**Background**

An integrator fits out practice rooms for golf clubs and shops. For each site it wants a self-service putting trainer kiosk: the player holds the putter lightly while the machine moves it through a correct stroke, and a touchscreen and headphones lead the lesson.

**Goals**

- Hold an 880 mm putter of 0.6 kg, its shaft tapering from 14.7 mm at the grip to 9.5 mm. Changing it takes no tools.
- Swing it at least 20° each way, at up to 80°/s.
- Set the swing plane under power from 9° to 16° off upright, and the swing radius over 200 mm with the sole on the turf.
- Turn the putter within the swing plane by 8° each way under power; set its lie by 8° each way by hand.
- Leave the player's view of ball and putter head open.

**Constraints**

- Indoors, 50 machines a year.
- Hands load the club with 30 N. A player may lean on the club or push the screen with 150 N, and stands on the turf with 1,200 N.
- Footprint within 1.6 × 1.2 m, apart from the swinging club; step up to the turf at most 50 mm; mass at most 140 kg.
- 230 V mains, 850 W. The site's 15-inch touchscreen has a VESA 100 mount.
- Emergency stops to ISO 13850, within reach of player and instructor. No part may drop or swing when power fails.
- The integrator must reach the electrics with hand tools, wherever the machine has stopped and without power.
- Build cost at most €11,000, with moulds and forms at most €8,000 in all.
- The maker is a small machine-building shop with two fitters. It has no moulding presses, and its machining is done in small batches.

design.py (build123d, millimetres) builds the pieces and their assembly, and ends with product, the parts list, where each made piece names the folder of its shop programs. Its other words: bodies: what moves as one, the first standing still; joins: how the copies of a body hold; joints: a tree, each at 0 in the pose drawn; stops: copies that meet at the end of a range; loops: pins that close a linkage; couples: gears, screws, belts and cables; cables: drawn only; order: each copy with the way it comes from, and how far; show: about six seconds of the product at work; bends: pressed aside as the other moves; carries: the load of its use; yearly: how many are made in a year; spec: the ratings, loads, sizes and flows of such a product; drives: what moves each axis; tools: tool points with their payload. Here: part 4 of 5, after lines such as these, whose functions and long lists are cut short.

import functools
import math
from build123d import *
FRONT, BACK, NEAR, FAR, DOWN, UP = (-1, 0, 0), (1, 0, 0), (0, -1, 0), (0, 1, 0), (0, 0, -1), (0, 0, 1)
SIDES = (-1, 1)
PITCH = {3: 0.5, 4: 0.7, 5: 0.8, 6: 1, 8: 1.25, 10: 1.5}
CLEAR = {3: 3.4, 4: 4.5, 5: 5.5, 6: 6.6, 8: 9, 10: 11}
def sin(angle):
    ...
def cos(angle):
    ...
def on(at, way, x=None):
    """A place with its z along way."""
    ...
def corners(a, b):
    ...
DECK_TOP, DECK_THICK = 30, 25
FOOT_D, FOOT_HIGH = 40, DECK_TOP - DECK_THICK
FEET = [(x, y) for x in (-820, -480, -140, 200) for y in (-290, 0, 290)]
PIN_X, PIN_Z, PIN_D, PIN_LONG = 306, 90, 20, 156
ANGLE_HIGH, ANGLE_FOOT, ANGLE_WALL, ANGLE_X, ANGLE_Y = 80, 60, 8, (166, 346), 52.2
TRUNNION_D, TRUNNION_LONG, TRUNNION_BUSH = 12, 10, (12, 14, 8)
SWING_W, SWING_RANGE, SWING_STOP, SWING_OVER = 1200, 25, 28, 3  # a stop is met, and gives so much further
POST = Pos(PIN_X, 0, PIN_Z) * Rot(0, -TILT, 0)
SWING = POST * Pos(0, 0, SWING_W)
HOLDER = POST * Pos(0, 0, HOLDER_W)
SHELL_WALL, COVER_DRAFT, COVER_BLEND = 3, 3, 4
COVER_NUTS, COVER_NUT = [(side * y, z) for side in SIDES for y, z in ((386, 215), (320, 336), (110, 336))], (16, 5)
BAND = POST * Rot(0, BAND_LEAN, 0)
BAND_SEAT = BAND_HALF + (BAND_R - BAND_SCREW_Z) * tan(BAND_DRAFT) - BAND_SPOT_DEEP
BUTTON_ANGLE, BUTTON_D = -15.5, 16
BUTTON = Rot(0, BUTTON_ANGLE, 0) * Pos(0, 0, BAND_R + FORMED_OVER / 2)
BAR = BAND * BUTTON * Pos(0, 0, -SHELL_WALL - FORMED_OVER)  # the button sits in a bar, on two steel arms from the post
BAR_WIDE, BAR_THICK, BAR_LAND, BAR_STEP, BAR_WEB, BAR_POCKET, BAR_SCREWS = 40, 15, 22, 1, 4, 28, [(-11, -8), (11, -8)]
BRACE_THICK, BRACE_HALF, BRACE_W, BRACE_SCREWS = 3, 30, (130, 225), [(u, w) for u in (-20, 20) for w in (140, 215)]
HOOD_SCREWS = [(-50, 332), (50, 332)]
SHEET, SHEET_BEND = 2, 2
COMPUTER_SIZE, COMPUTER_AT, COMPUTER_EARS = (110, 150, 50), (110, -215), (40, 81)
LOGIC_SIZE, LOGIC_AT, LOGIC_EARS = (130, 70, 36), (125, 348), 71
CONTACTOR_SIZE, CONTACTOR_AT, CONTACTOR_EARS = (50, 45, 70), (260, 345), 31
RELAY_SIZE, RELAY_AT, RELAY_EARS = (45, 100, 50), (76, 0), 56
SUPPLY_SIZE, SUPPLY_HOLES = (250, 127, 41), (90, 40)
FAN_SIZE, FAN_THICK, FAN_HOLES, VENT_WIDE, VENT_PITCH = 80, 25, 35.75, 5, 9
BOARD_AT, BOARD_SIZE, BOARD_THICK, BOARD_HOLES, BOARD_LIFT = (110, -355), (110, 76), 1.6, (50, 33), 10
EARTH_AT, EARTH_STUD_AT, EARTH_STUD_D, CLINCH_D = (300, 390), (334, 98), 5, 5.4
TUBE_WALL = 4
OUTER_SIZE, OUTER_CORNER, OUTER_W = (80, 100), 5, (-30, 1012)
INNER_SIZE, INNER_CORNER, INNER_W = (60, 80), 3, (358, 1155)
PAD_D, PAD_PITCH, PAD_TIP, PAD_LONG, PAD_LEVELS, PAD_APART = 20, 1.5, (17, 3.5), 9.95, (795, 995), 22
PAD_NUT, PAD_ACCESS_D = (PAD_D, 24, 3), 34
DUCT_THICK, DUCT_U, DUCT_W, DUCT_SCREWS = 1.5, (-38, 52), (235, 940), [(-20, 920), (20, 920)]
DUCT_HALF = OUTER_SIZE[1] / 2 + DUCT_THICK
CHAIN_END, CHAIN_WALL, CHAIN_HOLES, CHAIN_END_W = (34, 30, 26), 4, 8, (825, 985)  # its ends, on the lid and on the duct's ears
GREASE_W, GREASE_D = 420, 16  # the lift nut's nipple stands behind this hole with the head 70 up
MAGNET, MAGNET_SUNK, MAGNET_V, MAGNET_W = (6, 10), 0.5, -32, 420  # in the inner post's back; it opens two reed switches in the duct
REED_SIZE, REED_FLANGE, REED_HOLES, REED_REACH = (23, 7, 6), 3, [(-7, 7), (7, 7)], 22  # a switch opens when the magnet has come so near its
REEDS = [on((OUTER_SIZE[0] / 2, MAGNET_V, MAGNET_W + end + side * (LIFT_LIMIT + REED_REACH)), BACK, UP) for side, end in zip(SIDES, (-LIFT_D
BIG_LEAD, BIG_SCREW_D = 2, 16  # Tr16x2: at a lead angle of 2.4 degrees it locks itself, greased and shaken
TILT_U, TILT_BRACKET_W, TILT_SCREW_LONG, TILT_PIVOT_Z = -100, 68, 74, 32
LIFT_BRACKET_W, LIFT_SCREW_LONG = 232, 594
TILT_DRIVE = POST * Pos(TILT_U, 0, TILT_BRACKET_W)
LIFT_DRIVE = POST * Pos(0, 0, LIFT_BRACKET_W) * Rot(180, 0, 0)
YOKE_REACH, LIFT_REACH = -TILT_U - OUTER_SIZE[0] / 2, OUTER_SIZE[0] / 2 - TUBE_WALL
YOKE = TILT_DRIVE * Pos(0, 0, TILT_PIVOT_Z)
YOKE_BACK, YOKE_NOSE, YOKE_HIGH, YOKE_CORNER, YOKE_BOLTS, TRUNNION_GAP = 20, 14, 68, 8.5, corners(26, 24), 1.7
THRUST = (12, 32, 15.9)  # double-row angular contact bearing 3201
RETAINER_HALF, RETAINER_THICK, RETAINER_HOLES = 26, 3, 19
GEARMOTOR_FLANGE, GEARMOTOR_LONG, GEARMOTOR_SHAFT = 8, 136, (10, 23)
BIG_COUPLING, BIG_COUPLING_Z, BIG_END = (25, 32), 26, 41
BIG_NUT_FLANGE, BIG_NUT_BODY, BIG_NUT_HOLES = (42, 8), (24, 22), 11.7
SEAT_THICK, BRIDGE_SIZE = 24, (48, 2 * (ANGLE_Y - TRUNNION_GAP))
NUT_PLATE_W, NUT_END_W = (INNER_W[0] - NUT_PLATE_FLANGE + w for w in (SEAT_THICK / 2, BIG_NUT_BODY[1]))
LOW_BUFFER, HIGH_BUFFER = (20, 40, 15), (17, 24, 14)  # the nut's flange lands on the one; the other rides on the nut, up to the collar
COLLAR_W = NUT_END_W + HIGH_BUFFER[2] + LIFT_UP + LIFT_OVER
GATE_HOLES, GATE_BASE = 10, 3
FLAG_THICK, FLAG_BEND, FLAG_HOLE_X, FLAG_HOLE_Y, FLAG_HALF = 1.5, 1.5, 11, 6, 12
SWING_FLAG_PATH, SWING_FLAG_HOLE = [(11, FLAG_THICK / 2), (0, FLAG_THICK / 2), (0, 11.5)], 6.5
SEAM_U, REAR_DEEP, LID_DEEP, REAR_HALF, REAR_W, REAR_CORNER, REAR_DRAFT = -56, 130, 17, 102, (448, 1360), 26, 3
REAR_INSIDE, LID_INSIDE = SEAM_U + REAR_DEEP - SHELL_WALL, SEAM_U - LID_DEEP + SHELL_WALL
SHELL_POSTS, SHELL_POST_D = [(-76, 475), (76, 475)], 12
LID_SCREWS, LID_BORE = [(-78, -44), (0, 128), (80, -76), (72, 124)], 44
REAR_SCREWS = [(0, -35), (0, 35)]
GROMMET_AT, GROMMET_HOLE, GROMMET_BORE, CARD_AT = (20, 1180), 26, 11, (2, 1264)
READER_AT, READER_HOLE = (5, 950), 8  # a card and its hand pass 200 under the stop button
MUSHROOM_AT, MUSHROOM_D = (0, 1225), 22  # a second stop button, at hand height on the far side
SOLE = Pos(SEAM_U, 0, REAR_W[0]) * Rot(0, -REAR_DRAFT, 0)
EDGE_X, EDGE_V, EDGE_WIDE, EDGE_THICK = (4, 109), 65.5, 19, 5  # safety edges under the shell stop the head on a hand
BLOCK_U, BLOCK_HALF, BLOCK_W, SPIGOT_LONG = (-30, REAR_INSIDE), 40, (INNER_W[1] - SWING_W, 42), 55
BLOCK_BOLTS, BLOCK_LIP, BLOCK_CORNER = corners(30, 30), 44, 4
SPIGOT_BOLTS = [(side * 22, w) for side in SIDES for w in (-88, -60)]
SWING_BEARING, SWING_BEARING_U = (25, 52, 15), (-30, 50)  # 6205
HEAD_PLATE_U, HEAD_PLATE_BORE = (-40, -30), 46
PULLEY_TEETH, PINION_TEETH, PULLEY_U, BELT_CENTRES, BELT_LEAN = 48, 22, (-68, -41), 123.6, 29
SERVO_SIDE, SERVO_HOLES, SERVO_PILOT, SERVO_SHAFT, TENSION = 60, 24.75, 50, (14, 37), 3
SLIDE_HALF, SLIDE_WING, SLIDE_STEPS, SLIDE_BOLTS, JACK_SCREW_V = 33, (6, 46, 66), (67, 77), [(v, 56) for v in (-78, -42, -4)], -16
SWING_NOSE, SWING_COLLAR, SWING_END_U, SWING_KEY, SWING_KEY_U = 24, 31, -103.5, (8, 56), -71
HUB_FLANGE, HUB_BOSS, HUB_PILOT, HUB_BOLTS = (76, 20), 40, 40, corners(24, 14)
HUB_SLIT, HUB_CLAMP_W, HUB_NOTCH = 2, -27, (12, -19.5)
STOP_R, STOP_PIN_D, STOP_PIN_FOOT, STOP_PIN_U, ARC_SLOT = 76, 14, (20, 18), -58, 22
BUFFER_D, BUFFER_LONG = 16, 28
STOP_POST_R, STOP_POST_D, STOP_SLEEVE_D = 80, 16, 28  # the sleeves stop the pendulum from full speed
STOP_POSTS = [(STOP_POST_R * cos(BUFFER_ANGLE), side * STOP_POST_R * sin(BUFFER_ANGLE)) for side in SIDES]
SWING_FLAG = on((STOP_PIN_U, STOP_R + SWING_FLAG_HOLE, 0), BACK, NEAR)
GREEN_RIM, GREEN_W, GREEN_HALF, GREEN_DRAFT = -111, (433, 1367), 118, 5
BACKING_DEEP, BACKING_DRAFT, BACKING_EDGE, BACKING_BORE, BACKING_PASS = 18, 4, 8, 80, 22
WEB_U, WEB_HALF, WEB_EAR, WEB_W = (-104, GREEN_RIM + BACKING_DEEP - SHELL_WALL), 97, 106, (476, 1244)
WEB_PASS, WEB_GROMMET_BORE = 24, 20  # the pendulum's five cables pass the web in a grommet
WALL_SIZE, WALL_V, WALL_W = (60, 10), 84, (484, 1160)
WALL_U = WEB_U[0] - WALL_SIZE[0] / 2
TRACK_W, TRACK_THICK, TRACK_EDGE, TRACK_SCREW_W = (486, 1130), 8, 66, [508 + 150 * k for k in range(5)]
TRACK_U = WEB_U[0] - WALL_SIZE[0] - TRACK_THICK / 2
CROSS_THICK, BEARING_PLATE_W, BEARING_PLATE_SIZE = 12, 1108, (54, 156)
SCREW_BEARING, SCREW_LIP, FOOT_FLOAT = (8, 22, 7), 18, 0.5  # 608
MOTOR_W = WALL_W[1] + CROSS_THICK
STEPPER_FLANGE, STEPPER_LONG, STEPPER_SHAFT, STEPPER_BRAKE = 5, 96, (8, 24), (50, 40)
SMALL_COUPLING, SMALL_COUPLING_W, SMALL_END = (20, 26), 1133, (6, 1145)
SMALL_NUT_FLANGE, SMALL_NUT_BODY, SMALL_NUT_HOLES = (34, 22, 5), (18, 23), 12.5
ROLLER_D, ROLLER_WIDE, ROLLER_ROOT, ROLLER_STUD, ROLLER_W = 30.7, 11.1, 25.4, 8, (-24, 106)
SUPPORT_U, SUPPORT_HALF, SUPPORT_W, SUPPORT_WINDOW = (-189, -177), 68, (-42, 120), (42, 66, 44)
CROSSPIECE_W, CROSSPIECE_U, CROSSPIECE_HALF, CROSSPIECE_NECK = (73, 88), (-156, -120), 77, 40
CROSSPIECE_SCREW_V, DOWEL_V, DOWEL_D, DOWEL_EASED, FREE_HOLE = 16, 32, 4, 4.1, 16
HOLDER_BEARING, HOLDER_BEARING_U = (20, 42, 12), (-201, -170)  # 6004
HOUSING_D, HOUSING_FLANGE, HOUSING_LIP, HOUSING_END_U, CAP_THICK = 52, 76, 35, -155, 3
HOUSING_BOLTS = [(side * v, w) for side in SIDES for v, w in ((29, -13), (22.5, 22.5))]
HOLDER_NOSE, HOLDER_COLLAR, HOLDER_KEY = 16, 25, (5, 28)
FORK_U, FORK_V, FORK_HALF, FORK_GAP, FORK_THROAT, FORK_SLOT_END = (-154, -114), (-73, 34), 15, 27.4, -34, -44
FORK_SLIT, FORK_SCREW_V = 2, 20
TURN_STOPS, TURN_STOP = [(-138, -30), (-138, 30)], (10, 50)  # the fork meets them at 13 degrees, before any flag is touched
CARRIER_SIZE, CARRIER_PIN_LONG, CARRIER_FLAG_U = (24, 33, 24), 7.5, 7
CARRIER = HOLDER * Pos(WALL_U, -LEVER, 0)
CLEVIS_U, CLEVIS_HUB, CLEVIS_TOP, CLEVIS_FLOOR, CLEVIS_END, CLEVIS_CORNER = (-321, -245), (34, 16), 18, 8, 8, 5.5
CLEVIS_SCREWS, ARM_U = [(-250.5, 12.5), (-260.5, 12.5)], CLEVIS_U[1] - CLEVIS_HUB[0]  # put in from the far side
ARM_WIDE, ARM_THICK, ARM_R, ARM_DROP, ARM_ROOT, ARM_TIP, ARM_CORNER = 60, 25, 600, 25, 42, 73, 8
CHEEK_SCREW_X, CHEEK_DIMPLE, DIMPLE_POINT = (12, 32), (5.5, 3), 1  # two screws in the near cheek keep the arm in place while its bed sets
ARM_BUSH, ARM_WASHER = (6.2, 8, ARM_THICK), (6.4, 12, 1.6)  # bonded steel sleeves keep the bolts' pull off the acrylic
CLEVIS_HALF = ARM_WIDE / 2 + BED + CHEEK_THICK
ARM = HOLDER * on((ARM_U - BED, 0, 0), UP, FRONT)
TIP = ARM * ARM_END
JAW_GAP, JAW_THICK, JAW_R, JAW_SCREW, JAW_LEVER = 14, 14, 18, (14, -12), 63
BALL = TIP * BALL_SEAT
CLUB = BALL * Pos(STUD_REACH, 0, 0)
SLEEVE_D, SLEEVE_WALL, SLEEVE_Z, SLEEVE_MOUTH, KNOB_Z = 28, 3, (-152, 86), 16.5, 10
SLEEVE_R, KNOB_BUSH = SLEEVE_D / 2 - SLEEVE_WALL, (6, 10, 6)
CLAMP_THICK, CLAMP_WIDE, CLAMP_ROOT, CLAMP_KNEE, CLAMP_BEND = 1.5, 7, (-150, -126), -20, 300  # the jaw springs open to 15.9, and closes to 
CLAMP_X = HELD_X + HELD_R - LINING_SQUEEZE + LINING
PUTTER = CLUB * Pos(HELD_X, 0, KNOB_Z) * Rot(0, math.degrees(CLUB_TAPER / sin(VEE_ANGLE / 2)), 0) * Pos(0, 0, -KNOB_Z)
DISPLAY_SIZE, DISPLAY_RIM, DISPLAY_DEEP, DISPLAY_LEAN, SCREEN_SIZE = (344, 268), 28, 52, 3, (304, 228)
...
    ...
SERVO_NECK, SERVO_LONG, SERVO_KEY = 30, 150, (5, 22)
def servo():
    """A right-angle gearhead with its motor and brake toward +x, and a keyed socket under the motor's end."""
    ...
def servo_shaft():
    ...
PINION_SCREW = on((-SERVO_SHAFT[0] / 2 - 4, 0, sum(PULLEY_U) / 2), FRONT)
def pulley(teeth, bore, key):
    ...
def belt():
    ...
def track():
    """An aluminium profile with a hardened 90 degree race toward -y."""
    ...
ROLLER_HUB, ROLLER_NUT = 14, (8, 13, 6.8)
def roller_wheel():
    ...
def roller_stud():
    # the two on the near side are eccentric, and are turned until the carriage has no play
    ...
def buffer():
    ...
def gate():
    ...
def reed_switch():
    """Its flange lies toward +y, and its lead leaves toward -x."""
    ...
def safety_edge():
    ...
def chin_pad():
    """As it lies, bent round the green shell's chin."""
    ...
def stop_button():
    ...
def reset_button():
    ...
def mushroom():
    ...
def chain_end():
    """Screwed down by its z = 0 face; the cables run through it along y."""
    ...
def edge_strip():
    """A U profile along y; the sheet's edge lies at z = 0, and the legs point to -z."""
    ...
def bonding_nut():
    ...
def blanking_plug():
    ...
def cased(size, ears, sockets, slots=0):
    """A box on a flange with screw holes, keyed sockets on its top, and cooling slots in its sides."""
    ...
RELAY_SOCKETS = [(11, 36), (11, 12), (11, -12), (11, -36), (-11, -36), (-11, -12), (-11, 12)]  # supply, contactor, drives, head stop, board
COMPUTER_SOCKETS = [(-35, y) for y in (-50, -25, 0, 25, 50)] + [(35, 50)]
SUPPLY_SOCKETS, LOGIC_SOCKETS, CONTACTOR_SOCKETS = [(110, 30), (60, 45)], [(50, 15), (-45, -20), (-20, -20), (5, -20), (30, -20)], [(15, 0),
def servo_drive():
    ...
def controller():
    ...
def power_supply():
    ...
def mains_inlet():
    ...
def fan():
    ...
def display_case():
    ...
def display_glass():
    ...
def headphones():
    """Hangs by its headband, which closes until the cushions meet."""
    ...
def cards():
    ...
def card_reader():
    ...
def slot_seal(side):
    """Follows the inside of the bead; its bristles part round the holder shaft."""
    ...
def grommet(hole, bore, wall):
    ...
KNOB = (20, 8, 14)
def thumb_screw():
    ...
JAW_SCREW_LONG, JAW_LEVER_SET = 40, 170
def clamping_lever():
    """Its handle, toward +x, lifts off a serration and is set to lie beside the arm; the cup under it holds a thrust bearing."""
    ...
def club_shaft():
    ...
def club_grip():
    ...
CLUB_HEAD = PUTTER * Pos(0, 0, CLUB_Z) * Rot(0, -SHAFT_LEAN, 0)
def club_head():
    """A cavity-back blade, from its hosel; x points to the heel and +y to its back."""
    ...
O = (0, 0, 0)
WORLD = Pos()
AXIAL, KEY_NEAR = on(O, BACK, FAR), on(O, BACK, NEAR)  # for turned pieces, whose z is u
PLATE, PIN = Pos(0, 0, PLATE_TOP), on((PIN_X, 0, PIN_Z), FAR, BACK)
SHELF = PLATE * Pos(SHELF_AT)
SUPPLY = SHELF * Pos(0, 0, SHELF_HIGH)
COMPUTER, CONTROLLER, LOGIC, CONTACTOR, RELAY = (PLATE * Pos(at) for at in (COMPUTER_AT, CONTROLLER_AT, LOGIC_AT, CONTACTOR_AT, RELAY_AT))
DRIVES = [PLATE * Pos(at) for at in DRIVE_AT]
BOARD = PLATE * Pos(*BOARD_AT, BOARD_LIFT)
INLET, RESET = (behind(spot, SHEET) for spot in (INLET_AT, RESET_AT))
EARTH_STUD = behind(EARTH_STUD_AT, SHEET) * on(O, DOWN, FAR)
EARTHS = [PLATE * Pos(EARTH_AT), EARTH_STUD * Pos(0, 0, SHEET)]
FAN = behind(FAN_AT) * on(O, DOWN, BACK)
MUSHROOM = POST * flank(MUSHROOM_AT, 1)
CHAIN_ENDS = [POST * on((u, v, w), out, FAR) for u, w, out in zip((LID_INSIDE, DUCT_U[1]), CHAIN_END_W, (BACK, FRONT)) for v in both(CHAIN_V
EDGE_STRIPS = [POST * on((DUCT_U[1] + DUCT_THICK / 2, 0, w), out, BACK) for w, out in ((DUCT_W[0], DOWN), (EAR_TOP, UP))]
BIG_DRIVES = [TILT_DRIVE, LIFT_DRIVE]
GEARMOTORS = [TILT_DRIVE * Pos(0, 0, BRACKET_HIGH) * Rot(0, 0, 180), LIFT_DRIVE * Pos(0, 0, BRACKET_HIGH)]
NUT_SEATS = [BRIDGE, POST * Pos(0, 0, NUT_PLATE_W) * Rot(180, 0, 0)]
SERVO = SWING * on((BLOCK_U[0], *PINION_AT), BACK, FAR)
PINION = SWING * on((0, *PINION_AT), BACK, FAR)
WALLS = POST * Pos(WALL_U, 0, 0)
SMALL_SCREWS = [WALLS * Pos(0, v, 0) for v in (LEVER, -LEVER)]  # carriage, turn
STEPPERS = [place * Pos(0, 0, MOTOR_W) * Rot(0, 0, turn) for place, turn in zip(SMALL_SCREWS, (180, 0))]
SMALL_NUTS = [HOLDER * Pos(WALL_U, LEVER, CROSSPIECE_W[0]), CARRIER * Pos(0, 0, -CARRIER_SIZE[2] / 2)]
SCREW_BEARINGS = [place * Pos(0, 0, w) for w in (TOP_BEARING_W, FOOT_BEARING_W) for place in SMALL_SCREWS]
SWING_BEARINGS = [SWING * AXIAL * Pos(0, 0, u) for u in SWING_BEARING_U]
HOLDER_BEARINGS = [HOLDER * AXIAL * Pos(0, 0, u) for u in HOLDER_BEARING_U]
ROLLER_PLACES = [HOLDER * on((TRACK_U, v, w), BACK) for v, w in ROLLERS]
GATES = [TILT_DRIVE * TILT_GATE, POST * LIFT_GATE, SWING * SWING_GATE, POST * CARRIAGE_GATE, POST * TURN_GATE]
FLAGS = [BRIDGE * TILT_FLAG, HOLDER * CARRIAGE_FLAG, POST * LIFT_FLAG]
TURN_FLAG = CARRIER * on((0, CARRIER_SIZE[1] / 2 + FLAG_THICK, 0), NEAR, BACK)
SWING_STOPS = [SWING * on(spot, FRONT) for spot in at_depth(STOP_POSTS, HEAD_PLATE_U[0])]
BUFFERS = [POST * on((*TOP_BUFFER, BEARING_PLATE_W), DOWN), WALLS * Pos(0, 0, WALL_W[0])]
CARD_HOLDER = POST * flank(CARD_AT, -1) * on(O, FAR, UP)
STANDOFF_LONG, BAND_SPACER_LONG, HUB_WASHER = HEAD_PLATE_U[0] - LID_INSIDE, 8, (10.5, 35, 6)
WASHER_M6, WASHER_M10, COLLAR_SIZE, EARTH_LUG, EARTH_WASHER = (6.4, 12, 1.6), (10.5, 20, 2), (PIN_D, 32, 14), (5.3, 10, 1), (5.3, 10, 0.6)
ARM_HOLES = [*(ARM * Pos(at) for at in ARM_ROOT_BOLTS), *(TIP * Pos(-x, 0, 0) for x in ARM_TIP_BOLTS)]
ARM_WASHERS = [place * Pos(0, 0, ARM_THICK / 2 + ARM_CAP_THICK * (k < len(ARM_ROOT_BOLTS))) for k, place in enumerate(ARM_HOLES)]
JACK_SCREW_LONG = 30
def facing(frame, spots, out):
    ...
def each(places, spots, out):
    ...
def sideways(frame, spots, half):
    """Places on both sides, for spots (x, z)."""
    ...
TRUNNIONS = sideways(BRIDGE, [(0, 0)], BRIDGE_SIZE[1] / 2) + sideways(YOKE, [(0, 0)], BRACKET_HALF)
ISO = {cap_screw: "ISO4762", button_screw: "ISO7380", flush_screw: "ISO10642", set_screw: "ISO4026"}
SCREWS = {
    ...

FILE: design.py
    "Limit switch screw": (button_screw, 3, 8, each([POST * reed for reed in REEDS], at_height(REED_HOLES, REED_FLANGE), UP)),
    "Nut plate screw, thread lock": (button_screw, 5, 12, facing(POST, NUT_PLATE_SCREWS, FAR)),
    "Post cover screw, thread lock": (button_screw, 4, 6, sideways(POST, DUCT_SCREWS, DUCT_HALF)),
    "Band screw": (button_screw, 4, 18, sideways(POST, BAND_SCREWS, BAND_SEAT)),
    "Gate screw": (button_screw, 3, 8, each(GATES, gate_holes(Pos(0, 0, GATE_BASE)), UP)),
    "Flag screw, thread lock": (button_screw, 3, 6, each(FLAGS[:2], flag_holes(Pos(0, 0, FLAG_THICK)), UP) + facing(SWING * SWING_FLAG, [(SWING_FLAG_HOLE, 0, FLAG_THICK)], UP)),
    "Lift flag screw, thread lock": (button_screw, 3, 5, facing(FLAGS[2], flag_holes(Pos(0, 0, FLAG_THICK)), UP)),
    "Turn flag screw, thread lock": (button_screw, 3, 5, facing(TURN_FLAG, [(x, 0, 0) for x in both(CARRIER_FLAG_U)], DOWN)),
    "Spigot bolt, thread lock": (button_screw, 6, 16, facing(SWING, at_depth(SPIGOT_BOLTS, INNER_SIZE[0] / 2), BACK)),
    "Head plate bolt, thread lock": (cap_screw, 6, 16, facing(SWING, at_depth(BLOCK_BOLTS, HEAD_PLATE_U[0] + 6.5), FRONT)),
    "Swing motor screw": (cap_screw, 5, 16, facing(SWING, at_depth(SERVO_SCREWS, HEAD_PLATE_U[0] + 5.5), FRONT)),
    "Slide bolt": (cap_screw, 6, 20, facing(SWING, at_depth(SLIDE_BOLTS, SLIDE_U[2] + WASHER_M6[2]), BACK)),
    "Jack screw, thread lock": (set_screw, 5, JACK_SCREW_LONG, facing(SWING, [(*JACK_SCREW, BLOCK_W[1] + JACK_SCREW_LONG)], UP)),
    "Stop post screw": (cap_screw, 8, 30, facing(SWING, at_depth(STOP_POSTS, HEAD_PLATE_U[1]), BACK)),
    "Stop pin screw": (flush_screw, 8, 20, facing(POST, at_depth(PASSES[1:], WEB_U[0]), FRONT)),
    "Lid screw": (button_screw, 4, 10, facing(POST, at_depth(about((0, SWING_W), LID_SCREWS) + SHELL_POSTS, SEAM_U - LID_DEEP), FRONT)),
    "Rear shell screw": (button_screw, 4, 10, facing(POST, at_depth(about((0, SWING_W), REAR_SCREWS) + SHELL_POSTS, SEAM_U + REAR_DEEP), BACK)),
    "Mount bolt": (cap_screw, 6, 50, facing(SWING, at_depth(BLOCK_BOLTS, MOUNT_U + MOUNT_THICK / 2), BACK)),
    "Display screw": (cap_screw, 4, 25, facing(DISPLAY, at_depth(VESA, DISPLAY_DEEP + VESA_SPACER[1] + MOUNT_THICK), BACK)),
    "Hub screw": (cap_screw, 10, 25, facing(SWING, [(WEB_U[0] - HUB_WASHER[2], 0, 0)], FRONT)),
    "Hub clamp screw": (cap_screw, 8, 30, facing(SWING, [(HUB_CLAMP_U, HUB_NOTCH[0], HUB_CLAMP_W)], FAR)),
    "Hub bolt": (cap_screw, 6, 20, facing(SWING, at_depth(HUB_BOLTS, WEB_U[0]), FRONT)),
    "Web screw": (flush_screw, 5, 16, facing(POST, at_depth(WALL_SCREWS + CROSS_SCREWS, WEB_U[1]), BACK)),
    "Track screw": (flush_screw, 5, 16, facing(POST, [(TRACK_U - TRACK_THICK / 2, v, w) for v in both(WALL_V) for w in TRACK_SCREW_W], FRONT)),
    "End plate screw": (cap_screw, 5, 16, facing(WALLS, at_height(END_SCREWS, MOTOR_W - 5.5), UP) + facing(WALLS, at_height(END_SCREWS, WALL_W[0] - CROSS_THICK + 5.5), DOWN)),
    "Keeper screw, thread lock": (cap_screw, 4, 12, facing(WALLS, at_height(KEEPER_SCREWS, BEARING_PLATE_W + CROSS_THICK + RETAINER_THICK), UP)),
    "Stepper screw": (cap_screw, 4, 16, facing(WALLS, at_height(STEPPER_SCREWS, MOTOR_W + STEPPER_FLANGE), UP)),
    "Small nut screw": (cap_screw, 4, 12, each(SMALL_NUTS, [(0, v, -SMALL_NUT_FLANGE[2]) for v in both(SMALL_NUT_HOLES)], DOWN)),
    "Lug screw": (button_screw, 4, 20, facing(POST, at_depth(LUGS, GREEN_RIM + BACKING_DEEP), BACK)),
    "Green shell screw": (button_screw, 4, 12, [POST * Pos(GREEN_RIM, 0, 0) * place for place in GREEN_SCREWS]),
    "Crosspiece screw": (button_screw, 6, 25, facing(HOLDER, at_depth(CROSSPIECE_SCREWS, SUPPORT_U[0]), FRONT)),
    "Housing screw": (button_screw, 5, 25, facing(HOLDER, at_depth(HOUSING_BOLTS, HOLDER_BEARING_U[0] - CAP_THICK), FRONT)),
    "Fork screw": (cap_screw, 6, 25, facing(HOLDER, [(WALL_U, FORK_SCREW_V, FORK_HALF)], UP)),
    "Clevis screw, thread lock": (cap_screw, 5, 30, facing(HOLDER, [(u, CLEVIS_HUB[1], w) for u, w in CLEVIS_SCREWS], FAR)),
    "Cheek screw": (button_screw, 5, 6, facing(ARM, [(x, CLEVIS_HALF, 0) for x in CHEEK_SCREW_X], FAR)),
    "Arm bolt": (button_screw, 6, 40, each(ARM_WASHERS, [(0, 0, ARM_WASHER[2])], UP)),
}


def screws(name):
    kind, d, long, places = SCREWS[name]
    return [place * kind(d, long) for place in places]


def placed(piece, places):
    return [place * piece for place in places]


if __name__ == "__main__":
    assembly = Compound(children=[
        Pos(0, 0, FOOT_HIGH) * make_deck(),  # Deck-1
        trim_place(0) * make_near_flank_trim(),  # Near flank trim-1
        trim_place(1) * make_near_side_trim(),  # Near side trim-1
        trim_place(2) * make_rear_trim(),  # Rear trim-1
        trim_place(3) * make_far_side_trim(),  # Far side trim-1
        trim_place(4) * make_far_flank_trim(),  # Far flank trim-1
        trim_place(5) * make_front_trim(),  # Front trim-1
        Pos(0, 0, DECK_TOP) * make_turf(),  # Turf-1
        *placed(peg((FOOT_D, -FOOT_HIGH, 0)), [Pos(*at, FOOT_HIGH) for at in FEET]),  # Foot
        Pos(0, 0, DECK_TOP) * make_base_plate(),  # Base plate-1
        *screws("Deck bolt"),  # Deck bolt
        PLATE * Pos(0, ANGLE_Y, 0) * make_far_pivot_angle(),  # Far pivot angle-1
        PLATE * Pos(0, -ANGLE_Y, 0) * Rot(0, 0, 180) * make_near_pivot_angle(),  # Near pivot angle-1
        *placed(ring(*WASHER_M10), facing(PLATE, at_height(ANGLE_BOLTS, ANGLE_WALL), UP)),  # Angle washer
        *screws("Angle bolt"),  # Angle bolt
        PIN * make_pivot_pin(),  # Pivot pin-1
        *placed(collar(*COLLAR_SIZE), sideways(WORLD, [(PIN_X, PIN_Z)], ANGLE_Y + ANGLE_WALL)),  # Pin collar
        *placed(servo_drive(), DRIVES),  # Motor drive
        COMPUTER * cased(COMPUTER_SIZE, corners(*COMPUTER_EARS), COMPUTER_SOCKETS, 6),  # Computer-1
        CONTROLLER * controller(),  # Motion controller-1
        LOGIC * cased(LOGIC_SIZE, [(x, 0) for x in both(LOGIC_EARS)], LOGIC_SOCKETS, 4),  # Logic supply-1
        CONTACTOR * cased(CONTACTOR_SIZE, [(x, 0) for x in both(CONTACTOR_EARS)], CONTACTOR_SOCKETS),  # Contactor-1
        RELAY * cased(RELAY_SIZE, [(0, y) for y in both(RELAY_EARS)], RELAY_SOCKETS),  # Safety relay-1
        *screws("Case screw, thread lock"),  # Case screw, thread lock
        SHELF * Rot(0, 0, 90) * make_supply_shelf(),  # Supply shelf-1
        SUPPLY * power_supply(),  # Power supply-1
        *screws("Supply screw, thread lock"),  # Supply screw, thread lock
        Pos() * make_back_panel(),  # Back panel-1
        *screws("Sheet screw, thread lock"),  # Sheet screw, thread lock
        *placed(clinch_nut(), each(map(behind, HOOD_SCREWS), [O], DOWN)),  # Panel nut
        Pos() * make_hood(),  # Hood-1
        *screws("Hood screw"),  # Hood screw
        RESET * reset_button(),  # Reset button-1
        RESET * Pos(0, 0, -SHEET - 3) * nut(BUTTON_D, 19, 3),  # Reset button nut-1
        INLET * mains_inlet(),  # Mains inlet-1
        FAN * fan(),  # Fan-1
        *screws("Fan screw, thread lock"),  # Fan screw, thread lock
        *placed(standoff(3, 5.5, BOARD_LIFT), facing(PLATE, at_height(BOARD_SCREWS, 0), UP)),  # Board standoff
        BOARD * make_interface_board(),  # Interface board-1
        *screws("Board screw"),  # Board screw
        EARTH_STUD * peg((EARTH_STUD_D, 0, 10)),  # Earth stud-1
        *placed(ring(*EARTH_LUG), EARTHS),  # Earth lug
        *placed(ring(*EARTH_WASHER), each(EARTHS, [(0, 0, EARTH_LUG[2])], UP)),  # Earth washer
        EARTHS[1] * Pos(0, 0, EARTH_LUG[2] + EARTH_WASHER[2]) * nut(EARTH_STUD_D, 8, 4.7),  # Earth nut-1
        *screws("Earth screw"),  # Earth screw
        Pos() * make_near_base_cover(),  # Near base cover-1
        Pos() * make_far_base_cover(),  # Far base cover-1
        Pos() * make_seam_strip(),  # Seam strip-1
        *placed(bonding_nut(), each(COVER_SCREWS, [(0, 0, -SHEET - SHELL_WALL)], DOWN)),  # Cover nut
        *screws("Cover screw"),  # Cover screw
        POST * make_outer_post(),  # Outer post-1
        PIN * make_pivot_bush(),  # Pivot bush-1
        *placed(make_wear_pad(), [POST * place for place in PADS]),  # Wear pad
        *placed(nut(*PAD_NUT), [POST * place for place in PADS]),  # Pad lock nut
        POST * on(O, NEAR, BACK) * make_post_cover(),  # Post cover-1
        *screws("Post cover screw, thread lock"),  # Post cover screw, thread lock
        *placed(edge_strip(), EDGE_STRIPS),  # Edge strip
        POST * on((0, DUCT_HALF, GREASE_W), FAR) * blanking_plug(),  # Grease hole plug-1
        *placed(chain_end(), CHAIN_ENDS),  # Chain end
        *screws("Lid chain screw"),  # Lid chain screw
        *screws("Ear chain screw, thread lock"),  # Ear chain screw, thread lock
        BAND * make_band(),  # Band-1
        *placed(ring(CLEAR[4], 8, BAND_SPACER_LONG), sideways(POST, BAND_SCREWS, DUCT_HALF)),  # Band spacer
        *screws("Band screw"),  # Band screw
        *placed(make_button_arm(), [POST * on((0, v, 0), NEAR, BACK) for v in (-OUTER_SIZE[1] / 2, OUTER_SIZE[1] / 2 + BRACE_THICK)]),  # Button arm
        *screws("Button arm screw, thread lock"),  # Button arm screw, thread lock
        BAR * make_button_bar(),  # Button bar-1
        *screws("Button bar screw, thread lock"),  # Button bar screw, thread lock
        BAND * BUTTON * stop_button(),  # Stop button-1
        BAR * Pos(0, 0, -BAR_WEB - 3) * nut(BUTTON_D, 19, 3),  # Stop button nut-1
        YOKE * make_tilt_yoke(),  # Tilt yoke-1
        YOKE * on((YOKE_REACH + TUBE_WALL, 0, 0), BACK, FAR) * make_yoke_plate(),  # Yoke plate-1
        *screws("Yoke bolt, thread lock"),  # Yoke bolt, thread lock
        TILT_DRIVE * make_tilt_bracket(),  # Tilt bracket-1
        LIFT_DRIVE * make_lift_bracket(),  # Lift bracket-1
        *screws("Bracket bolt, thread lock"),  # Bracket bolt, thread lock
        *placed(outer_ring(THRUST), BIG_DRIVES),  # Thrust bearing
        *placed(inner_ring(THRUST), BIG_DRIVES),  # Thrust bearing inner ring
        *placed(make_thrust_retainer(), each(BIG_DRIVES, [(0, 0, -RETAINER_THICK)], UP)),  # Thrust retainer
        *screws("Retainer screw, thread lock"),  # Retainer screw, thread lock
        *placed(nut(THRUST[0], 18, 6), each(BIG_DRIVES, [(0, 0, THRUST[2])], UP)),  # Thrust nut
        *placed(coupling(BIG_COUPLING, GEARMOTOR_SHAFT[0], GEARMOTOR_SHAFT[0]), each(BIG_DRIVES, [(0, 0, BIG_COUPLING_Z)], UP)),  # Big coupling
        GEARMOTORS[0] * gearmotor(),  # Tilt motor-1
        GEARMOTORS[0] * motor_shaft(GEARMOTOR_SHAFT),  # Tilt motor shaft-1
        GEARMOTORS[1] * gearmotor(),  # Lift motor-1
        GEARMOTORS[1] * motor_shaft(GEARMOTOR_SHAFT),  # Lift motor shaft-1
        *screws("Gearmotor screw"),  # Gearmotor screw
        TILT_DRIVE * big_screw(TILT_SCREW_LONG),  # Tilt screw-1
        NUT_SEATS[0] * Pos(0, 0, SEAT_THICK / 2) * Rot(0, 0, -90) * big_nut(),  # Tilt nut-1
        LIFT_DRIVE * big_screw(LIFT_SCREW_LONG),  # Lift screw-1
        NUT_SEATS[1] * Pos(0, 0, SEAT_THICK / 2) * big_nut(),  # Lift nut-1
        *screws("Big nut screw"),  # Big nut screw
        POST * Pos(0, 0, COLLAR_W) * collar(BIG_SCREW_D, 28, 12),  # Lift collar-1
        POST * Pos(0, 0, LIFT_BRACKET_W + RETAINER_THICK) * ring(*LOW_BUFFER),  # Low buffer-1
        POST * Pos(0, 0, NUT_END_W) * ring(*HIGH_BUFFER),  # High buffer-1
        *placed(reed_switch(), [POST * reed for reed in REEDS]),  # Limit switch
        *screws("Limit switch screw"),  # Limit switch screw
        POST * on((INNER_SIZE[0] / 2 - MAGNET_SUNK - MAGNET[1], MAGNET_V, MAGNET_W), BACK) * peg((MAGNET[0], 0, MAGNET[1])),  # Limit magnet-1
        NUT_SEATS[0] * make_nut_bridge(),  # Nut bridge-1
        *placed(shoulder_screw(), TRUNNIONS),  # Trunnion
        *placed(ring(*TRUNNION_BUSH), each(TRUNNIONS, [(0, 0, TRUNNION_GAP)], UP)),  # Trunnion bush
        NUT_SEATS[1] * make_nut_plate(),  # Nut plate-1
        *screws("Nut plate screw, thread lock"),  # Nut plate screw, thread lock
        POST * make_inner_post(),  # Inner post-1
        *placed(gate(), GATES),  # Home gate
        *screws("Gate screw"),  # Gate screw
        FLAGS[0] * make_lift_flag(),  # Tilt flag-1
        FLAGS[1] * make_home_flag(),  # Home flag-1
        FLAGS[2] * make_lift_flag(),  # Lift flag-1
        *screws("Lift flag screw, thread lock"),  # Lift flag screw, thread lock
        SWING * SWING_FLAG * make_swing_flag(),  # Swing flag-1
        *screws("Flag screw, thread lock"),  # Flag screw, thread lock
        TURN_FLAG * make_turn_flag(),  # Turn flag-1
        *screws("Turn flag screw, thread lock"),  # Turn flag screw, thread lock
        SWING * make_head_block(),  # Head block-1
        *screws("Spigot bolt, thread lock"),  # Spigot bolt, thread lock
        *placed(outer_ring(SWING_BEARING), SWING_BEARINGS),  # Swing bearing
        *placed(inner_ring(SWING_BEARING), SWING_BEARINGS),  # Swing bearing inner ring
        SWING * AXIAL * make_swing_shaft(),  # Swing shaft-1
        SWING * AXIAL * Pos(0, 0, SWING_KEY_U) * parallel_key(SWING_NOSE, SWING_KEY),  # Swing key-1
        SWING * AXIAL * Pos(0, 0, PULLEY_U[1]) * make_swing_spacer(),  # Swing spacer-1
        SWING * make_head_plate(),  # Head plate-1
        *screws("Head plate bolt, thread lock"),  # Head plate bolt, thread lock
        SERVO * servo(),  # Swing motor-1
        SERVO * servo_shaft(),  # Swing motor shaft-1
        SWING * make_motor_slide(),  # Motor slide-1
        *placed(ring(*WASHER_M6), facing(SWING, at_depth(SLIDE_BOLTS, SLIDE_U[2]), BACK)),  # Slide washer
        *screws("Slide bolt"),  # Slide bolt
        *screws("Jack screw, thread lock"),  # Jack screw, thread lock
        *screws("Swing motor screw"),  # Swing motor screw
        PINION * pulley(PINION_TEETH, SERVO_SHAFT[0], SERVO_KEY),  # Small pulley-1
        PINION * PINION_SCREW * set_screw(4, 4),  # Pulley set screw-1
        SWING * AXIAL * pulley(PULLEY_TEETH, SWING_NOSE, SWING_KEY),  # Large pulley-1
        SWING * AXIAL * belt(),  # Belt-1
        *placed(ring(8, STOP_POST_D, BUFFER_LONG), SWING_STOPS),  # Stop post
        *placed(ring(STOP_POST_D, STOP_SLEEVE_D, BUFFER_LONG), SWING_STOPS),  # Stop sleeve
        *screws("Stop post screw"),  # Stop post screw
        *placed(buffer(), BUFFERS),  # Buffer
        *placed(standoff(4, 7, STANDOFF_LONG), facing(SWING, at_depth(LID_SCREWS, HEAD_PLATE_U[0]), FRONT)),  # Lid standoff
        POST * Pos(SEAM_U, 0, 0) * make_rear_lid(),  # Rear lid-1
        *screws("Lid screw"),  # Lid screw
        *placed(make_shell_post(), facing(POST, at_depth(SHELL_POSTS, LID_INSIDE), BACK)),  # Shell post
        POST * Pos(SEAM_U, 0, 0) * make_rear_shell(),  # Rear shell-1
        *screws("Rear shell screw"),  # Rear shell screw
        POST * flank(GROMMET_AT, -1) * grommet(GROMMET_HOLE, GROMMET_BORE, SHELL_WALL),  # Grommet-1
        MUSHROOM * mushroom(),  # Head stop button-1
        MUSHROOM * Pos(0, 0, -SHELL_WALL - 4) * nut(MUSHROOM_D, 27, 4),  # Head stop button nut-1
        POST * flank(READER_AT, 1) * card_reader(),  # Card reader-1
        *placed(safety_edge(), [POST * SOLE * Pos(0, v, 0) for v in both(EDGE_V)]),  # Safety edge
        CARD_HOLDER * make_card_holder(),  # Card holder-1
        *placed(make_card_cheek(), [CARD_HOLDER * on((0, y, 0), NEAR, BACK) for y in (-CARD_HALF, CARD_HALF + CLIP_THICK)]),  # Card cheek
        CARD_HOLDER * Pos(CLIP_THICK + CLIP_BEND, 0, 0) * cards(),  # Cards-1
        *placed(ring(CLEAR[6], *MOUNT_SPACER), facing(SWING, at_depth(BLOCK_BOLTS, BLOCK_U[1]), BACK)),  # Mount spacer
        SWING * make_display_mount(),  # Display mount-1
        *screws("Mount bolt"),  # Mount bolt
        *placed(ring(CLEAR[4], *VESA_SPACER), facing(DISPLAY, at_depth(VESA, DISPLAY_DEEP), BACK)),  # Display spacer
        DISPLAY * display_case(),  # Touchscreen-1
        DISPLAY * display_glass(),  # Touchscreen glass-1
        *screws("Display screw"),  # Display screw
        HOOK * make_headphone_hook(),  # Headphone hook-1
        DISPLAY_CLIP * make_display_clip(),  # Display clip-1
        PHONES * headphones(),  # Headphones-1
        SWING * AXIAL * make_swing_hub(),  # Swing hub-1
        SWING * on((WEB_U[0], 0, 0), FRONT) * ring(*HUB_WASHER),  # Hub washer-1
        *screws("Hub screw"),  # Hub screw
        *screws("Hub clamp screw"),  # Hub clamp screw
        POST * Pos(WEB_U[0], 0, 0) * make_web(),  # Web-1

        POST * on((WEB_U[0], *PASSES[0]), FRONT) * grommet(WEB_PASS, WEB_GROMMET_BORE, WEB_U[1] - WEB_U[0]),  # Web grommet-1
        *screws("Hub bolt"),  # Hub bolt
        *placed(make_side_wall(), [WALLS * Pos(0, v, 0) for v in both(WALL_V)]),  # Side wall
        *screws("Web screw"),  # Web screw
        *placed(track(), [POST * Pos(TRACK_U, -WALL_V, sum(TRACK_W)) * Rot(180, 0, 0), POST * Pos(TRACK_U, WALL_V, 0)]),  # Track
        *screws("Track screw"),  # Track screw
        WALLS * Pos(0, 0, BEARING_PLATE_W) * make_bearing_plate(),  # Bearing plate-1
        WALLS * Pos(0, 0, WALL_W[1]) * make_motor_plate(),  # Motor plate-1
        WALLS * Pos(0, 0, WALL_W[0] - CROSS_THICK) * make_foot_plate(),  # Foot plate-1
        *screws("End plate screw"),  # End plate screw
        *placed(outer_ring(SCREW_BEARING), SCREW_BEARINGS),  # Screw bearing
        *placed(inner_ring(SCREW_BEARING), SCREW_BEARINGS),  # Screw bearing inner ring
        *placed(make_bearing_keeper(), [place * Pos(0, 0, SCREW_BEARING[2]) for place in SCREW_BEARINGS[:2]]),  # Bearing keeper
        *screws("Keeper screw, thread lock"),  # Keeper screw, thread lock
        *placed(nut(SCREW_BEARING[0], 13, 4), each(SCREW_BEARINGS[:2], [(0, 0, SCREW_BEARING[2])], UP)),  # Screw lock nut
        *placed(small_screw(), SMALL_SCREWS),  # Lead screw
        *placed(small_nut(), SMALL_NUTS),  # Lead nut
        *screws("Small nut screw"),  # Small nut screw
        *placed(coupling(SMALL_COUPLING, SMALL_END[0], STEPPER_SHAFT[0]), each(SMALL_SCREWS, [(0, 0, SMALL_COUPLING_W)], UP)),  # Small coupling
        *placed(stepper(), STEPPERS),  # Stepper
        *placed(motor_shaft(STEPPER_SHAFT), STEPPERS),  # Stepper shaft
        *screws("Stepper screw"),  # Stepper screw
        SWING * on((WEB_U[1], STOP_R, 0), BACK, FAR) * make_stop_pin(),  # Stop pin-1
        *screws("Stop pin screw"),  # Stop pin screw
        POST * Pos(GREEN_RIM, 0, 0) * make_backing(),  # Backing-1
        *placed(make_shell_lug(), [POST * Pos(WEB_U[0], v, w) * Rot(180 * (v < 0), 0, 0) for v, w in LUGS]),  # Shell lug
        *screws("Lug screw"),  # Lug screw
        POST * Pos(GREEN_RIM, 0, 0) * make_green_shell(),  # Green shell-1
        POST * Pos(GREEN_RIM, 0, 0) * slot_seal(-1),  # Near brush strip-1
        POST * Pos(GREEN_RIM, 0, 0) * slot_seal(1),  # Far brush strip-1
        POST * Pos(GREEN_RIM, 0, 0) * chin_pad(),  # Safety pad-1
        *screws("Green shell screw"),  # Green shell screw
        HOLDER * make_support_plate(),  # Support plate-1
        *placed(roller_stud(), ROLLER_PLACES),  # Roller stud
        *placed(roller_wheel(), ROLLER_PLACES),  # Roller
        *placed(nut(*ROLLER_NUT), facing(HOLDER, at_depth(ROLLERS, SUPPORT_U[0]), FRONT)),  # Roller nut
        HOLDER * make_crosspiece(),  # Crosspiece-1
        *placed(peg((DOWEL_D, 0, 16)), facing(HOLDER, at_depth(DOWELS, SUPPORT_U[1] - 7), BACK)),  # Dowel
        *placed(peg((5, -8, 0), (TURN_STOP[0], 0, TURN_STOP[1])), facing(HOLDER, at_height(TURN_STOPS, CROSSPIECE_W[0]), DOWN)),  # Turn stop
        *screws("Crosspiece screw"),  # Crosspiece screw
        HOLDER * AXIAL * make_holder_housing(),  # Holder housing-1
        *placed(outer_ring(HOLDER_BEARING), HOLDER_BEARINGS),  # Holder bearing
        *placed(inner_ring(HOLDER_BEARING), HOLDER_BEARINGS),  # Holder bearing inner ring
        HOLDER * AXIAL * Pos(0, 0, HOLDER_BEARING_U[0] - CAP_THICK) * make_holder_cap(),  # Holder cap-1
        *screws("Housing screw"),  # Housing screw
        HOLDER * KEY_NEAR * make_holder_shaft(),  # Holder shaft-1
        *placed(parallel_key(HOLDER_NOSE, HOLDER_KEY), [HOLDER * KEY_NEAR * Pos(0, 0, u) for u in HOLDER_KEY_U]),  # Holder key
        HOLDER * make_fork(),  # Fork-1
        *screws("Fork screw"),  # Fork screw
        CARRIER * make_nut_carrier(),  # Nut carrier-1
        *placed(make_shoe(), [CARRIER * on((side * (CARRIER_SIZE[0] / 2 + 0.1), 0, 0), (side, 0, 0), FAR) for side in SIDES]),  # Shoe
        HOLDER * make_clevis(),  # Clevis-1
        *screws("Clevis screw, thread lock"),  # Clevis screw, thread lock
        ARM * make_clear_arm(),  # Clear arm-1
        *screws("Cheek screw"),  # Cheek screw
        *placed(ring(*ARM_BUSH), each(ARM_HOLES, [(0, 0, -ARM_THICK / 2)], UP)),  # Arm sleeve
        ARM * Pos(0, 0, ARM_THICK / 2) * make_arm_cap(),  # Arm cap-1
        *placed(ring(*ARM_WASHER), ARM_WASHERS),  # Arm washer
        *screws("Arm bolt"),  # Arm bolt
        TIP * make_socket(),  # Socket-1
        TIP * make_socket_jaw(),  # Socket jaw-1
        TIP * on((JAW_SCREW[0], JAW_GAP / 2 + JAW_THICK, JAW_SCREW[1]), FAR, (cos(JAW_LEVER_SET), 0, sin(JAW_LEVER_SET))) * clamping_lever(),  # Jaw screw-1
        BALL * Rot(0, 90, 0) * make_ball_stud(),  # Ball stud-1
        CLUB * make_sleeve(),  # Sleeve-1
        CLUB * on((SLEEVE_R, 0, KNOB_Z), BACK) * ring(*KNOB_BUSH),  # Thread bush-1
        CLUB * make_sleeve_liner(),  # Sleeve liner-1
        CLUB * Pos(CLAMP_X, 0, KNOB_Z) * make_jaw_lining(),  # Jaw lining-1
        CLUB * make_clamp_jaw(),  # Clamp jaw-1
        CLUB * on((CLAMP_X + CLAMP_THICK + KNOB[2], 0, KNOB_Z), BACK) * thumb_screw(),  # Thumb screw-1
        PUTTER * club_shaft(),  # Putter shaft-1
        PUTTER * club_grip(),  # Putter grip-1
        CLUB_HEAD * club_head(),  # Putter head-1
    ])


# The product

LONG_U, LONG_W = ((POST * Pos(way)).position - POST.position for way in (BACK, UP))
U, V, W, X, Z = LONG_U, Vector(FAR), LONG_W, Vector(BACK), Vector(UP)


def spot(frame, at=O):
    return [round(x, 3) for x in (frame * Pos(at)).position]


def way(frame, along=UP):
    return (frame * Pos(along)).position - frame.position


def arrow(vector):
    return [round(x, 5) for x in vector]


def copies(name, first=1, last=None):
    """Name-first to Name-last; all of a screw's copies if last is left out."""
    return [f"{name}-{k}" for k in range(first, (last or len(SCREWS[name][3])) + 1)]


def one(*names):
    return [name if name[-1].isdigit() else name + "-1" for name in names]


def made(name, material, finish, **more):
    return {name: {"folder": name.lower().replace(" ", "_"), "material": material, "finish": finish, **more}}


def bought(names, what, material, finish, grams, **more):
    """names: a piece, or the parts of one unit, with grams for each."""
    names, grams = ((names,), (grams,)) if isinstance(names, str) else (names, grams)
    return {name: {"bought": what, "material": material, "finish": finish, "grams": g, **(more if k == 0 else {})} for k, (name, g) in enumerate(zip(names, grams))}


def thread(male, d, start, end, pitch=None):
    return {"male": male, "d": d, "pitch": pitch or PITCH[d], "from": list(start), "to": list(end)}


def tapped(d, spots, start, end):
    return [thread(False, d, (x, y, start), (x, y, end)) for x, y in spots]


AL, SHEET_AL, STEEL, SHEET_STEEL, ALLOY = "aluminium 6061-T6", "aluminium 5052-H32", "mild steel S235", "steel DC01", "alloy steel 42CrMo4"
GREY, GREEN, POST_GREY, BLACK_AL = "#5e5850 paint", "#54931c paint", "#403d3a paint", "black anodised"
TRIMS = ["Near flank trim", "Near side trim", "Rear trim", "Far side trim", "Far flank trim", "Front trim"]
MADE = [
    *((name, "oak", "teak") for name in TRIMS), ("Deck", "plywood", "plywood"),  # the oak is stained
    ("Turf", "felt", "#1d5a1c felt"),
    ("Base plate", STEEL, "zinc steel"), ("Far pivot angle", STEEL, "zinc steel"), ("Near pivot angle", STEEL, "zinc steel"),
    ("Pivot pin", "steel C45", "blackened steel"), ("Pivot bush", "phosphor bronze", "bronze"),
    ("Supply shelf", SHEET_AL, "aluminium"), ("Back panel", SHEET_STEEL, GREY), ("Hood", "PA12", GREY),
    ("Interface board", "FR4", "green plastic"), *((name, "ABS", GREY) for name in ("Near base cover", "Far base cover", "Seam strip")), ("Band", "ABS", GREY),
    ("Button arm", STEEL, "zinc steel"), ("Button bar", AL, "aluminium"), ("Yoke plate", STEEL, "zinc steel"),
    ("Outer post", "aluminium 6063-T6", POST_GREY), ("Inner post", "aluminium 6063-T6", "aluminium"), ("Post cover", SHEET_STEEL, POST_GREY),
    ("Tilt yoke", AL, "aluminium"), ("Tilt bracket", AL, "aluminium"), ("Lift bracket", AL, "aluminium"), ("Thrust retainer", STEEL, "zinc steel"),
    ("Nut bridge", STEEL, "zinc steel"), ("Nut plate", AL, "aluminium"),
    *((name, SHEET_STEEL, "zinc steel") for name in ("Home flag", "Lift flag", "Swing flag", "Turn flag")),
    ("Head block", AL, "aluminium"), ("Head plate", AL, "aluminium"), ("Motor slide", AL, "aluminium"), ("Swing shaft", "steel C45", "steel"),
    *((name, "steel C45", "blackened steel") for name in ("Swing hub", "Swing spacer", "Stop pin")),
    ("Rear lid", "ABS", GREY), ("Rear shell", "ABS", GREY), ("Shell post", AL, "aluminium"), ("Display mount", STEEL, "black paint"),
    ("Headphone hook", "acrylic", "clear"), ("Display clip", "acrylic", "clear"), ("Card holder", "acrylic", "clear"), ("Card cheek", "acrylic", "clear"),
    *((name, AL, BLACK_AL) for name in ("Web", "Side wall", "Bearing plate", "Motor plate", "Foot plate", "Support plate", "Crosspiece", "Holder housing")),
    ("Bearing keeper", STEEL, "zinc steel"), ("Shell lug", AL, "aluminium"), ("Backing", "ABS", "black plastic"), ("Green shell", "ABS", GREEN),
    ("Holder cap", STEEL, "blackened steel"), ("Holder shaft", ALLOY, "nickel"), ("Fork", "steel C45", "blackened steel"),
    ("Nut carrier", "steel C45", "blackened steel"), ("Shoe", "phosphor bronze", "bronze"),
    ("Clevis", "aluminium 7075-T6", "aluminium"), ("Arm cap", AL, "aluminium"), ("Clear arm", "acrylic", "clear"), ("Socket", "aluminium 7075-T6", "aluminium"), ("Socket jaw", "aluminium 7075-T6", "aluminium"),
    ("Ball stud", "stainless steel 304", "stainless steel"), ("Sleeve", "stainless steel 304", "stainless steel"), ("Sleeve liner", "rubber", "black rubber"),
    ("Jaw lining", "rubber", "black rubber"), ("Clamp jaw", "stainless spring steel 301", "stainless steel"),
]
STANDARD = {"Foot": "FOOT 40x5", "Angle washer": "ISO7089 M10", "Arm washer": "ISO7089 M6", "Panel nut": "CLINCH M4", "Thrust nut": "ISO4035 M12x1", "Screw lock nut": "ISO4035 M8x1",
            "Roller nut": "ISO4032 M8", "Dowel": "ISO2338 4x16", "Slide washer": "ISO7089 M6", "Pulley set screw": "ISO4026 M4x4", "Earth stud": "STUD M5x10", "Earth nut": "ISO4032 M5",
            "Limit magnet": "MAGNET 6x10",
            **{name + part: "BEARING " + number for name, number in (("Swing bearing", "6205"), ("Holder bearing", "6004"), ("Screw bearing", "608")) for part in ("", " inner ring")},
            **{name: f"{ISO[kind]} M{d}x{long}" for name, (kind, d, long, places) in SCREWS.items()}}
BIG_THREAD = [thread(True, THRUST[0], (0, 0, BIG_COUPLING_Z - 1), (0, 0, THRUST[2] - 1), 1)]
PIECES = {
    **{name: piece for row in MADE for name, piece in made(*row).items()},
    **made("Tilt flag", SHEET_STEEL, "zinc steel", folder="lift_flag"),
    **made("Wear pad", "acetal (POM)", "white plastic", threads=[thread(True, PAD_D, (0, 0, PAD_NUT[2]), (0, 0, PAD_TIP[1] - PAD_LONG), PAD_PITCH)]),
    **{name: {"bought": what} for name, what in STANDARD.items()},
    **{name: {"bought": STANDARD[name], "finish": "stainless steel"} for name in ("Arm bolt", "Arm washer", "Cheek screw", "Clevis screw, thread lock")},
    **bought("Jaw screw", "adjustable clamping lever with thrust ball bearing, M8 x 40, handle 63", "stainless steel", "stainless steel", 105, threads=[thread(True, 8, O, (0, 0, -JAW_SCREW_LONG))]),
    **bought("Near brush strip", "self-adhesive brush strip, 20 wide", "felt", "black felt", 5, flexible=True),
    **bought("Far brush strip", "self-adhesive brush strip, 20 wide, far side", "felt", "black felt", 5, flexible=True),
    **bought("Trunnion", "shoulder screw ISO 7379 12 x 10, M10", "steel", "blackened steel", 34, threads=[thread(True, 10, O, (0, 0, -16))]),
    **bought("Trunnion bush", "oil-filled sintered bronze bush 12 x 14 x 8", "bronze", "bronze", 2),
    **bought("Chain end", "end bracket of a cable chain, inside 26 x 18, bend radius 48", "nylon", "black plastic", 20, threads=tapped(4, [(x, 0) for x in both(CHAIN_HOLES)], 0, CHAIN_WALL)),
    **bought("Grease hole plug", "snap-in blanking plug for a 16 mm hole", "nylon", "black plastic", 1),
    **bought("Cover nut", "bonding nut M4 on a 16 mm plate", "steel", "zinc steel", 3, threads=tapped(4, [(0, 0)], 0, COVER_NUT[1])),
    **bought("Turn stop", "stop bolt with a urethane tip, 10 x 50, M5 stud", "steel", "zinc steel", 28, threads=[thread(True, 5, O, (0, 0, -8))]),
    **bought("Pad lock nut", "gland lock nut M20x1.5, 24 across flats, 3 thick", "brass", "chrome", 5, threads=[thread(False, PAD_D, O, (0, 0, PAD_NUT[2]), PAD_PITCH)]),
    **bought("Pin collar", "clamp collar 20 x 32 x 14", "steel", "blackened steel", 52),
    **bought("Low buffer", "urethane buffer ring 20 x 40 x 15, 90 Shore A", "rubber", "black rubber", 17),
    **bought("High buffer", "urethane buffer ring 17 x 24 x 14, 90 Shore A", "rubber", "black rubber", 4),
    **bought("Limit switch", "reed limit switch with flange, 23 x 14 x 6, normally closed, opens at 1.2 to 1.7 mT, 24 V 0.25 A", "plastic", "black plastic", 3),
    **bought("Safety edge", "self-adhesive four-wire safety edge, 19 x 5 x 105, 24 V", "rubber", "black rubber", 12),
    **bought("Safety pad", "self-adhesive four-wire safety pad, 57 x 4 x 137, 24 V", "rubber", "black rubber", 36),
    **bought("Lift collar", "clamp collar 16 x 28 x 12", "steel", "blackened steel", 38),
    **bought(("Thrust bearing", "Thrust bearing inner ring"), "double-row angular contact ball bearing 3201-2RS, 12 x 32 x 15.9", "steel", "steel", (42, 16)),
    **bought("Big coupling", "flexible jaw coupling with clamp hubs, 25 x 32, bores 10 and 10, 9 N m", "aluminium", "aluminium", 34),
    **bought("Small coupling", "flexible jaw coupling with clamp hubs, 20 x 26, bores 6 and 8, 5 N m", "aluminium", "aluminium", 18),
    **bought(("Tilt motor", "Tilt motor shaft"), "servo gearmotor 57 mm, 48 V 100 W, planetary 20:1, 5.5 N m at its output, with encoder", "steel", "black paint", (1550, 24)),
    **bought(("Lift motor", "Lift motor shaft"), "servo gearmotor 57 mm, 48 V 100 W, planetary 5:1, 1.5 N m at its output, with encoder", "steel", "black paint", (1550, 24)),
    **bought(("Swing motor", "Swing motor shaft"), "servo gearmotor 60 mm, 48 V 400 W, right-angle planetary 20:1, 23 N m at its output, 1500 N radial, with encoder and spring brake 24 V 7 W 1.3 N m", "steel", "black paint", (3600, 65),
             threads=tapped(5, corners(SERVO_HOLES, SERVO_HOLES), 0, 14)),
    **bought(("Stepper", "Stepper shaft"), "closed-loop stepper motor NEMA 23, 48 V 5 A 2 N m, with encoder and spring brake 24 V 6 W 1 N m", "steel", "black paint", (1530, 16)),
    **bought("Tilt screw", "self-locking lead screw Tr16x2 x 115 with flanged bronze nut and grease nipple, end machined", "steel", "steel", 140, threads=BIG_THREAD),
    **bought("Tilt nut", "self-locking lead screw Tr16x2 x 115 with flanged bronze nut and grease nipple, end machined", "bronze", "bronze", 125, threads=tapped(4, corners(BIG_NUT_HOLES, BIG_NUT_HOLES), 0, BIG_NUT_FLANGE[1])),
    **bought("Lift screw", "self-locking lead screw Tr16x2 x 635 with flanged bronze nut and grease nipple, end machined", "steel", "steel", 851, threads=BIG_THREAD),
    **bought("Lift nut", "self-locking lead screw Tr16x2 x 635 with flanged bronze nut and grease nipple, end machined", "bronze", "bronze", 125, threads=tapped(4, corners(BIG_NUT_HOLES, BIG_NUT_HOLES), 0, BIG_NUT_FLANGE[1])),
    **bought("Lead screw", "lead screw 12 x 4 x 668 with anti-backlash nut, ends machined", "steel", "blackened steel", 480,
             threads=[thread(True, 8, (0, 0, SMALL_COUPLING_W - 3), (0, 0, TOP_BEARING_W + SCREW_BEARING[2] - 1), 1)]),
    **bought("Lead nut", "lead screw 12 x 4 x 668 with anti-backlash nut, ends machined", "acetal", "black plastic", 12),
    **bought("Large pulley", "timing pulley 48-8MGT-25, bore 24 with keyway", "aluminium", "aluminium", 765),
    **bought("Small pulley", "timing pulley 22-8MGT-25, bore 14 with keyway and M4 hole", "steel", "steel", 410,
             threads=[thread(False, 4, spot(PINION_SCREW, (0, 0, 0.5)), spot(PINION_SCREW, (0, 0, -4)))]),
    **bought("Belt", "timing belt 536-8MGT-25, working pull 1100 N", "rubber", "black rubber", 75),
    **bought("Swing key", "parallel key DIN 6885 A 8 x 7 x 56", "steel", "steel", 24),
    **bought("Holder key", "parallel key DIN 6885 A 5 x 5 x 28", "steel", "steel", 5),
    **bought("Hub washer", "shaft end washer 10.5 x 35 x 6", "steel", "zinc steel", 41),
    **bought("Track", "V track, aluminium with a hardened steel race, 644 long", "aluminium", "black paint", 400),
    **bought(("Roller stud", "Roller"), "V roller size 2, sealed ball bearing, on an M8 stud (eccentric on the near side)", "steel", "steel", (28, 40),
             threads=[thread(True, ROLLER_STUD, (0, 0, SUPPORT_U[0] - TRACK_U - 8), (0, 0, SUPPORT_U[0] - TRACK_U + 2))]),
    **bought("Buffer", "rubber buffer 16 x 28, M5 stud", "rubber", "black rubber", 9, threads=[thread(True, 5, O, (0, 0, -8))]),
    **bought("Stop post", "round threaded spacer M8, 16 x 28", "steel", "zinc steel", 35, threads=tapped(8, [(0, 0)], 0, BUFFER_LONG)),
    **bought("Stop sleeve", "urethane buffer sleeve 16 x 28 x 28, 90 Shore A", "rubber", "black rubber", 14),
    **bought("Thread bush", "threaded weld bush M6, 10 x 6", "stainless steel 304", "stainless steel", 3, threads=tapped(6, [(0, 0)], 0, KNOB_BUSH[2])),
    **bought("Display spacer", "spacer 4.5 x 8 x 10", "aluminium", "aluminium", 1),
    **bought("Home gate", "slotted optical sensor, 5 mm gap, 5 V, NPN", "plastic", "black plastic", 4),
    **bought("Lid standoff", "hex standoff M4 x 30, male-female", "brass", "brass", 10,
             threads=[thread(True, 4, O, (0, 0, -8)), *tapped(4, [(0, 0)], STANDOFF_LONG, STANDOFF_LONG - 10)]),
    **bought("Board standoff", "hex standoff M3 x 10, male-female", "brass", "brass", 2,
             threads=[thread(True, 3, O, (0, 0, -6)), *tapped(3, [(0, 0)], BOARD_LIFT, BOARD_LIFT - 7.5)]),
    **bought("Arm sleeve", "spacer 6.2 x 8 x 25", "stainless steel", "stainless steel", 3),
    **bought("Earth washer", "toothed lock washer DIN 6798 A 5.3", "steel", "zinc steel", 0.3),
    **bought("Band spacer", "spacer 4.5 x 8 x 8", "nylon", "black plastic", 0.3),
    **bought("Mount spacer", "spacer 6.6 x 12 x 30", "steel", "zinc steel", 18),
    **bought("Stop button", "emergency stop button 16 mm, red mushroom 30, two normally closed contacts, 24 V 3 A", "plastic", "#c0281e plastic", 25, threads=[thread(True, BUTTON_D, O, (0, 0, -11), 1)]),
    **bought("Reset button", "push button 16 mm, blue, normally open, 24 V 3 A", "plastic", "#2a62b8 plastic", 18, threads=[thread(True, BUTTON_D, O, (0, 0, -11), 1)]),
    **{name: piece for nut_name in ("Stop button nut", "Reset button nut")
       for name, piece in bought(nut_name, "panel nut M16x1", "brass", "chrome", 3, threads=[thread(False, BUTTON_D, O, (0, 0, 3), 1)]).items()},
    **bought("Head stop button", "emergency stop button 22 mm, red mushroom 40, two normally closed contacts, 24 V 3 A", "plastic", "#c0281e plastic", 45,
             threads=[thread(True, MUSHROOM_D, O, (0, 0, -13), 1)]),
    **bought("Head stop button nut", "panel nut M22x1", "nylon", "black plastic", 2, threads=[thread(False, MUSHROOM_D, O, (0, 0, 4), 1)]),
    **bought("Safety relay", "safety relay, two channels with cross-fault detection, monitored reset, prompt and 0.5 s delayed outputs, 24 V 4 W", "plastic", "#e0b81c plastic", 240),
    **bought("Motor drive", "servo and closed-loop stepper drive, 48 V 10 A, 20 A peak, CANopen, safe torque off, brake output, limit inputs", "aluminium", "black paint", 330),
    **bought("Computer", "fanless computer, 24 V 30 W, with radio for the stroke recorder and the headphones", "aluminium", "dark grey paint", 1100),
    **bought("Motion controller", "motion controller, five axes, CANopen, 24 V 8 W", "steel", "light grey paint", 700),
    **bought("Power supply", "enclosed power supply, 230 V to 48 V 750 W", "aluminium", "aluminium", 1650, threads=tapped(4, corners(*SUPPLY_HOLES), 0, 6)),
    **bought("Logic supply", "enclosed power supply, 230 V to 24 V 100 W", "aluminium", "aluminium", 380),
    **bought("Contactor", "safety contactor with mirror contact, 230 V 16 A, coil 24 V 3 W", "plastic", "light grey plastic", 260),
    **bought("Mains inlet", "IEC 60320 C14 inlet with switch and 6.3 A fuse, snap-in, with insulating boot", "plastic", "black plastic", 30),
    **bought("Fan", "fan 80 x 25, 24 V 2 W", "plastic", "black plastic", 80, threads=tapped(4, corners(FAN_HOLES, FAN_HOLES), 0, FAN_THICK)),
    **bought("Earth lug", "earth ring terminal M5", "copper", "brass", 0.5),
    **bought("Touchscreen", "touchscreen monitor 15 inch, 24 V 25 W, VESA 100", "plastic", "black plastic", 3000,
             threads=[thread(False, 4, (DISPLAY_DEEP, y, z), (DISPLAY_DEEP - 9, y, z)) for y, z in VESA]),
    **bought("Touchscreen glass", "touchscreen monitor 15 inch, 24 V 25 W, VESA 100", "glass", "#8fa08a plastic", 520),
    **bought("Headphones", "cordless headphones, with charger", "plastic", "black plastic", 190),
    **bought("Card reader", "magnetic card reader, USB 5 V, adhesive mount", "plastic", "black plastic", 110),
    **bought("Cards", "pack of player cards", "card", "#8fc41f plastic", 30, prop=True),
    **bought("Grommet", f"split rubber grommet for a {GROMMET_HOLE} mm hole, bore {GROMMET_BORE}", "rubber", "black rubber", 3),
    **bought("Web grommet", f"split rubber grommet for a {WEB_PASS} mm hole in 8 mm plate, bore {WEB_GROMMET_BORE}", "rubber", "black rubber", 2),
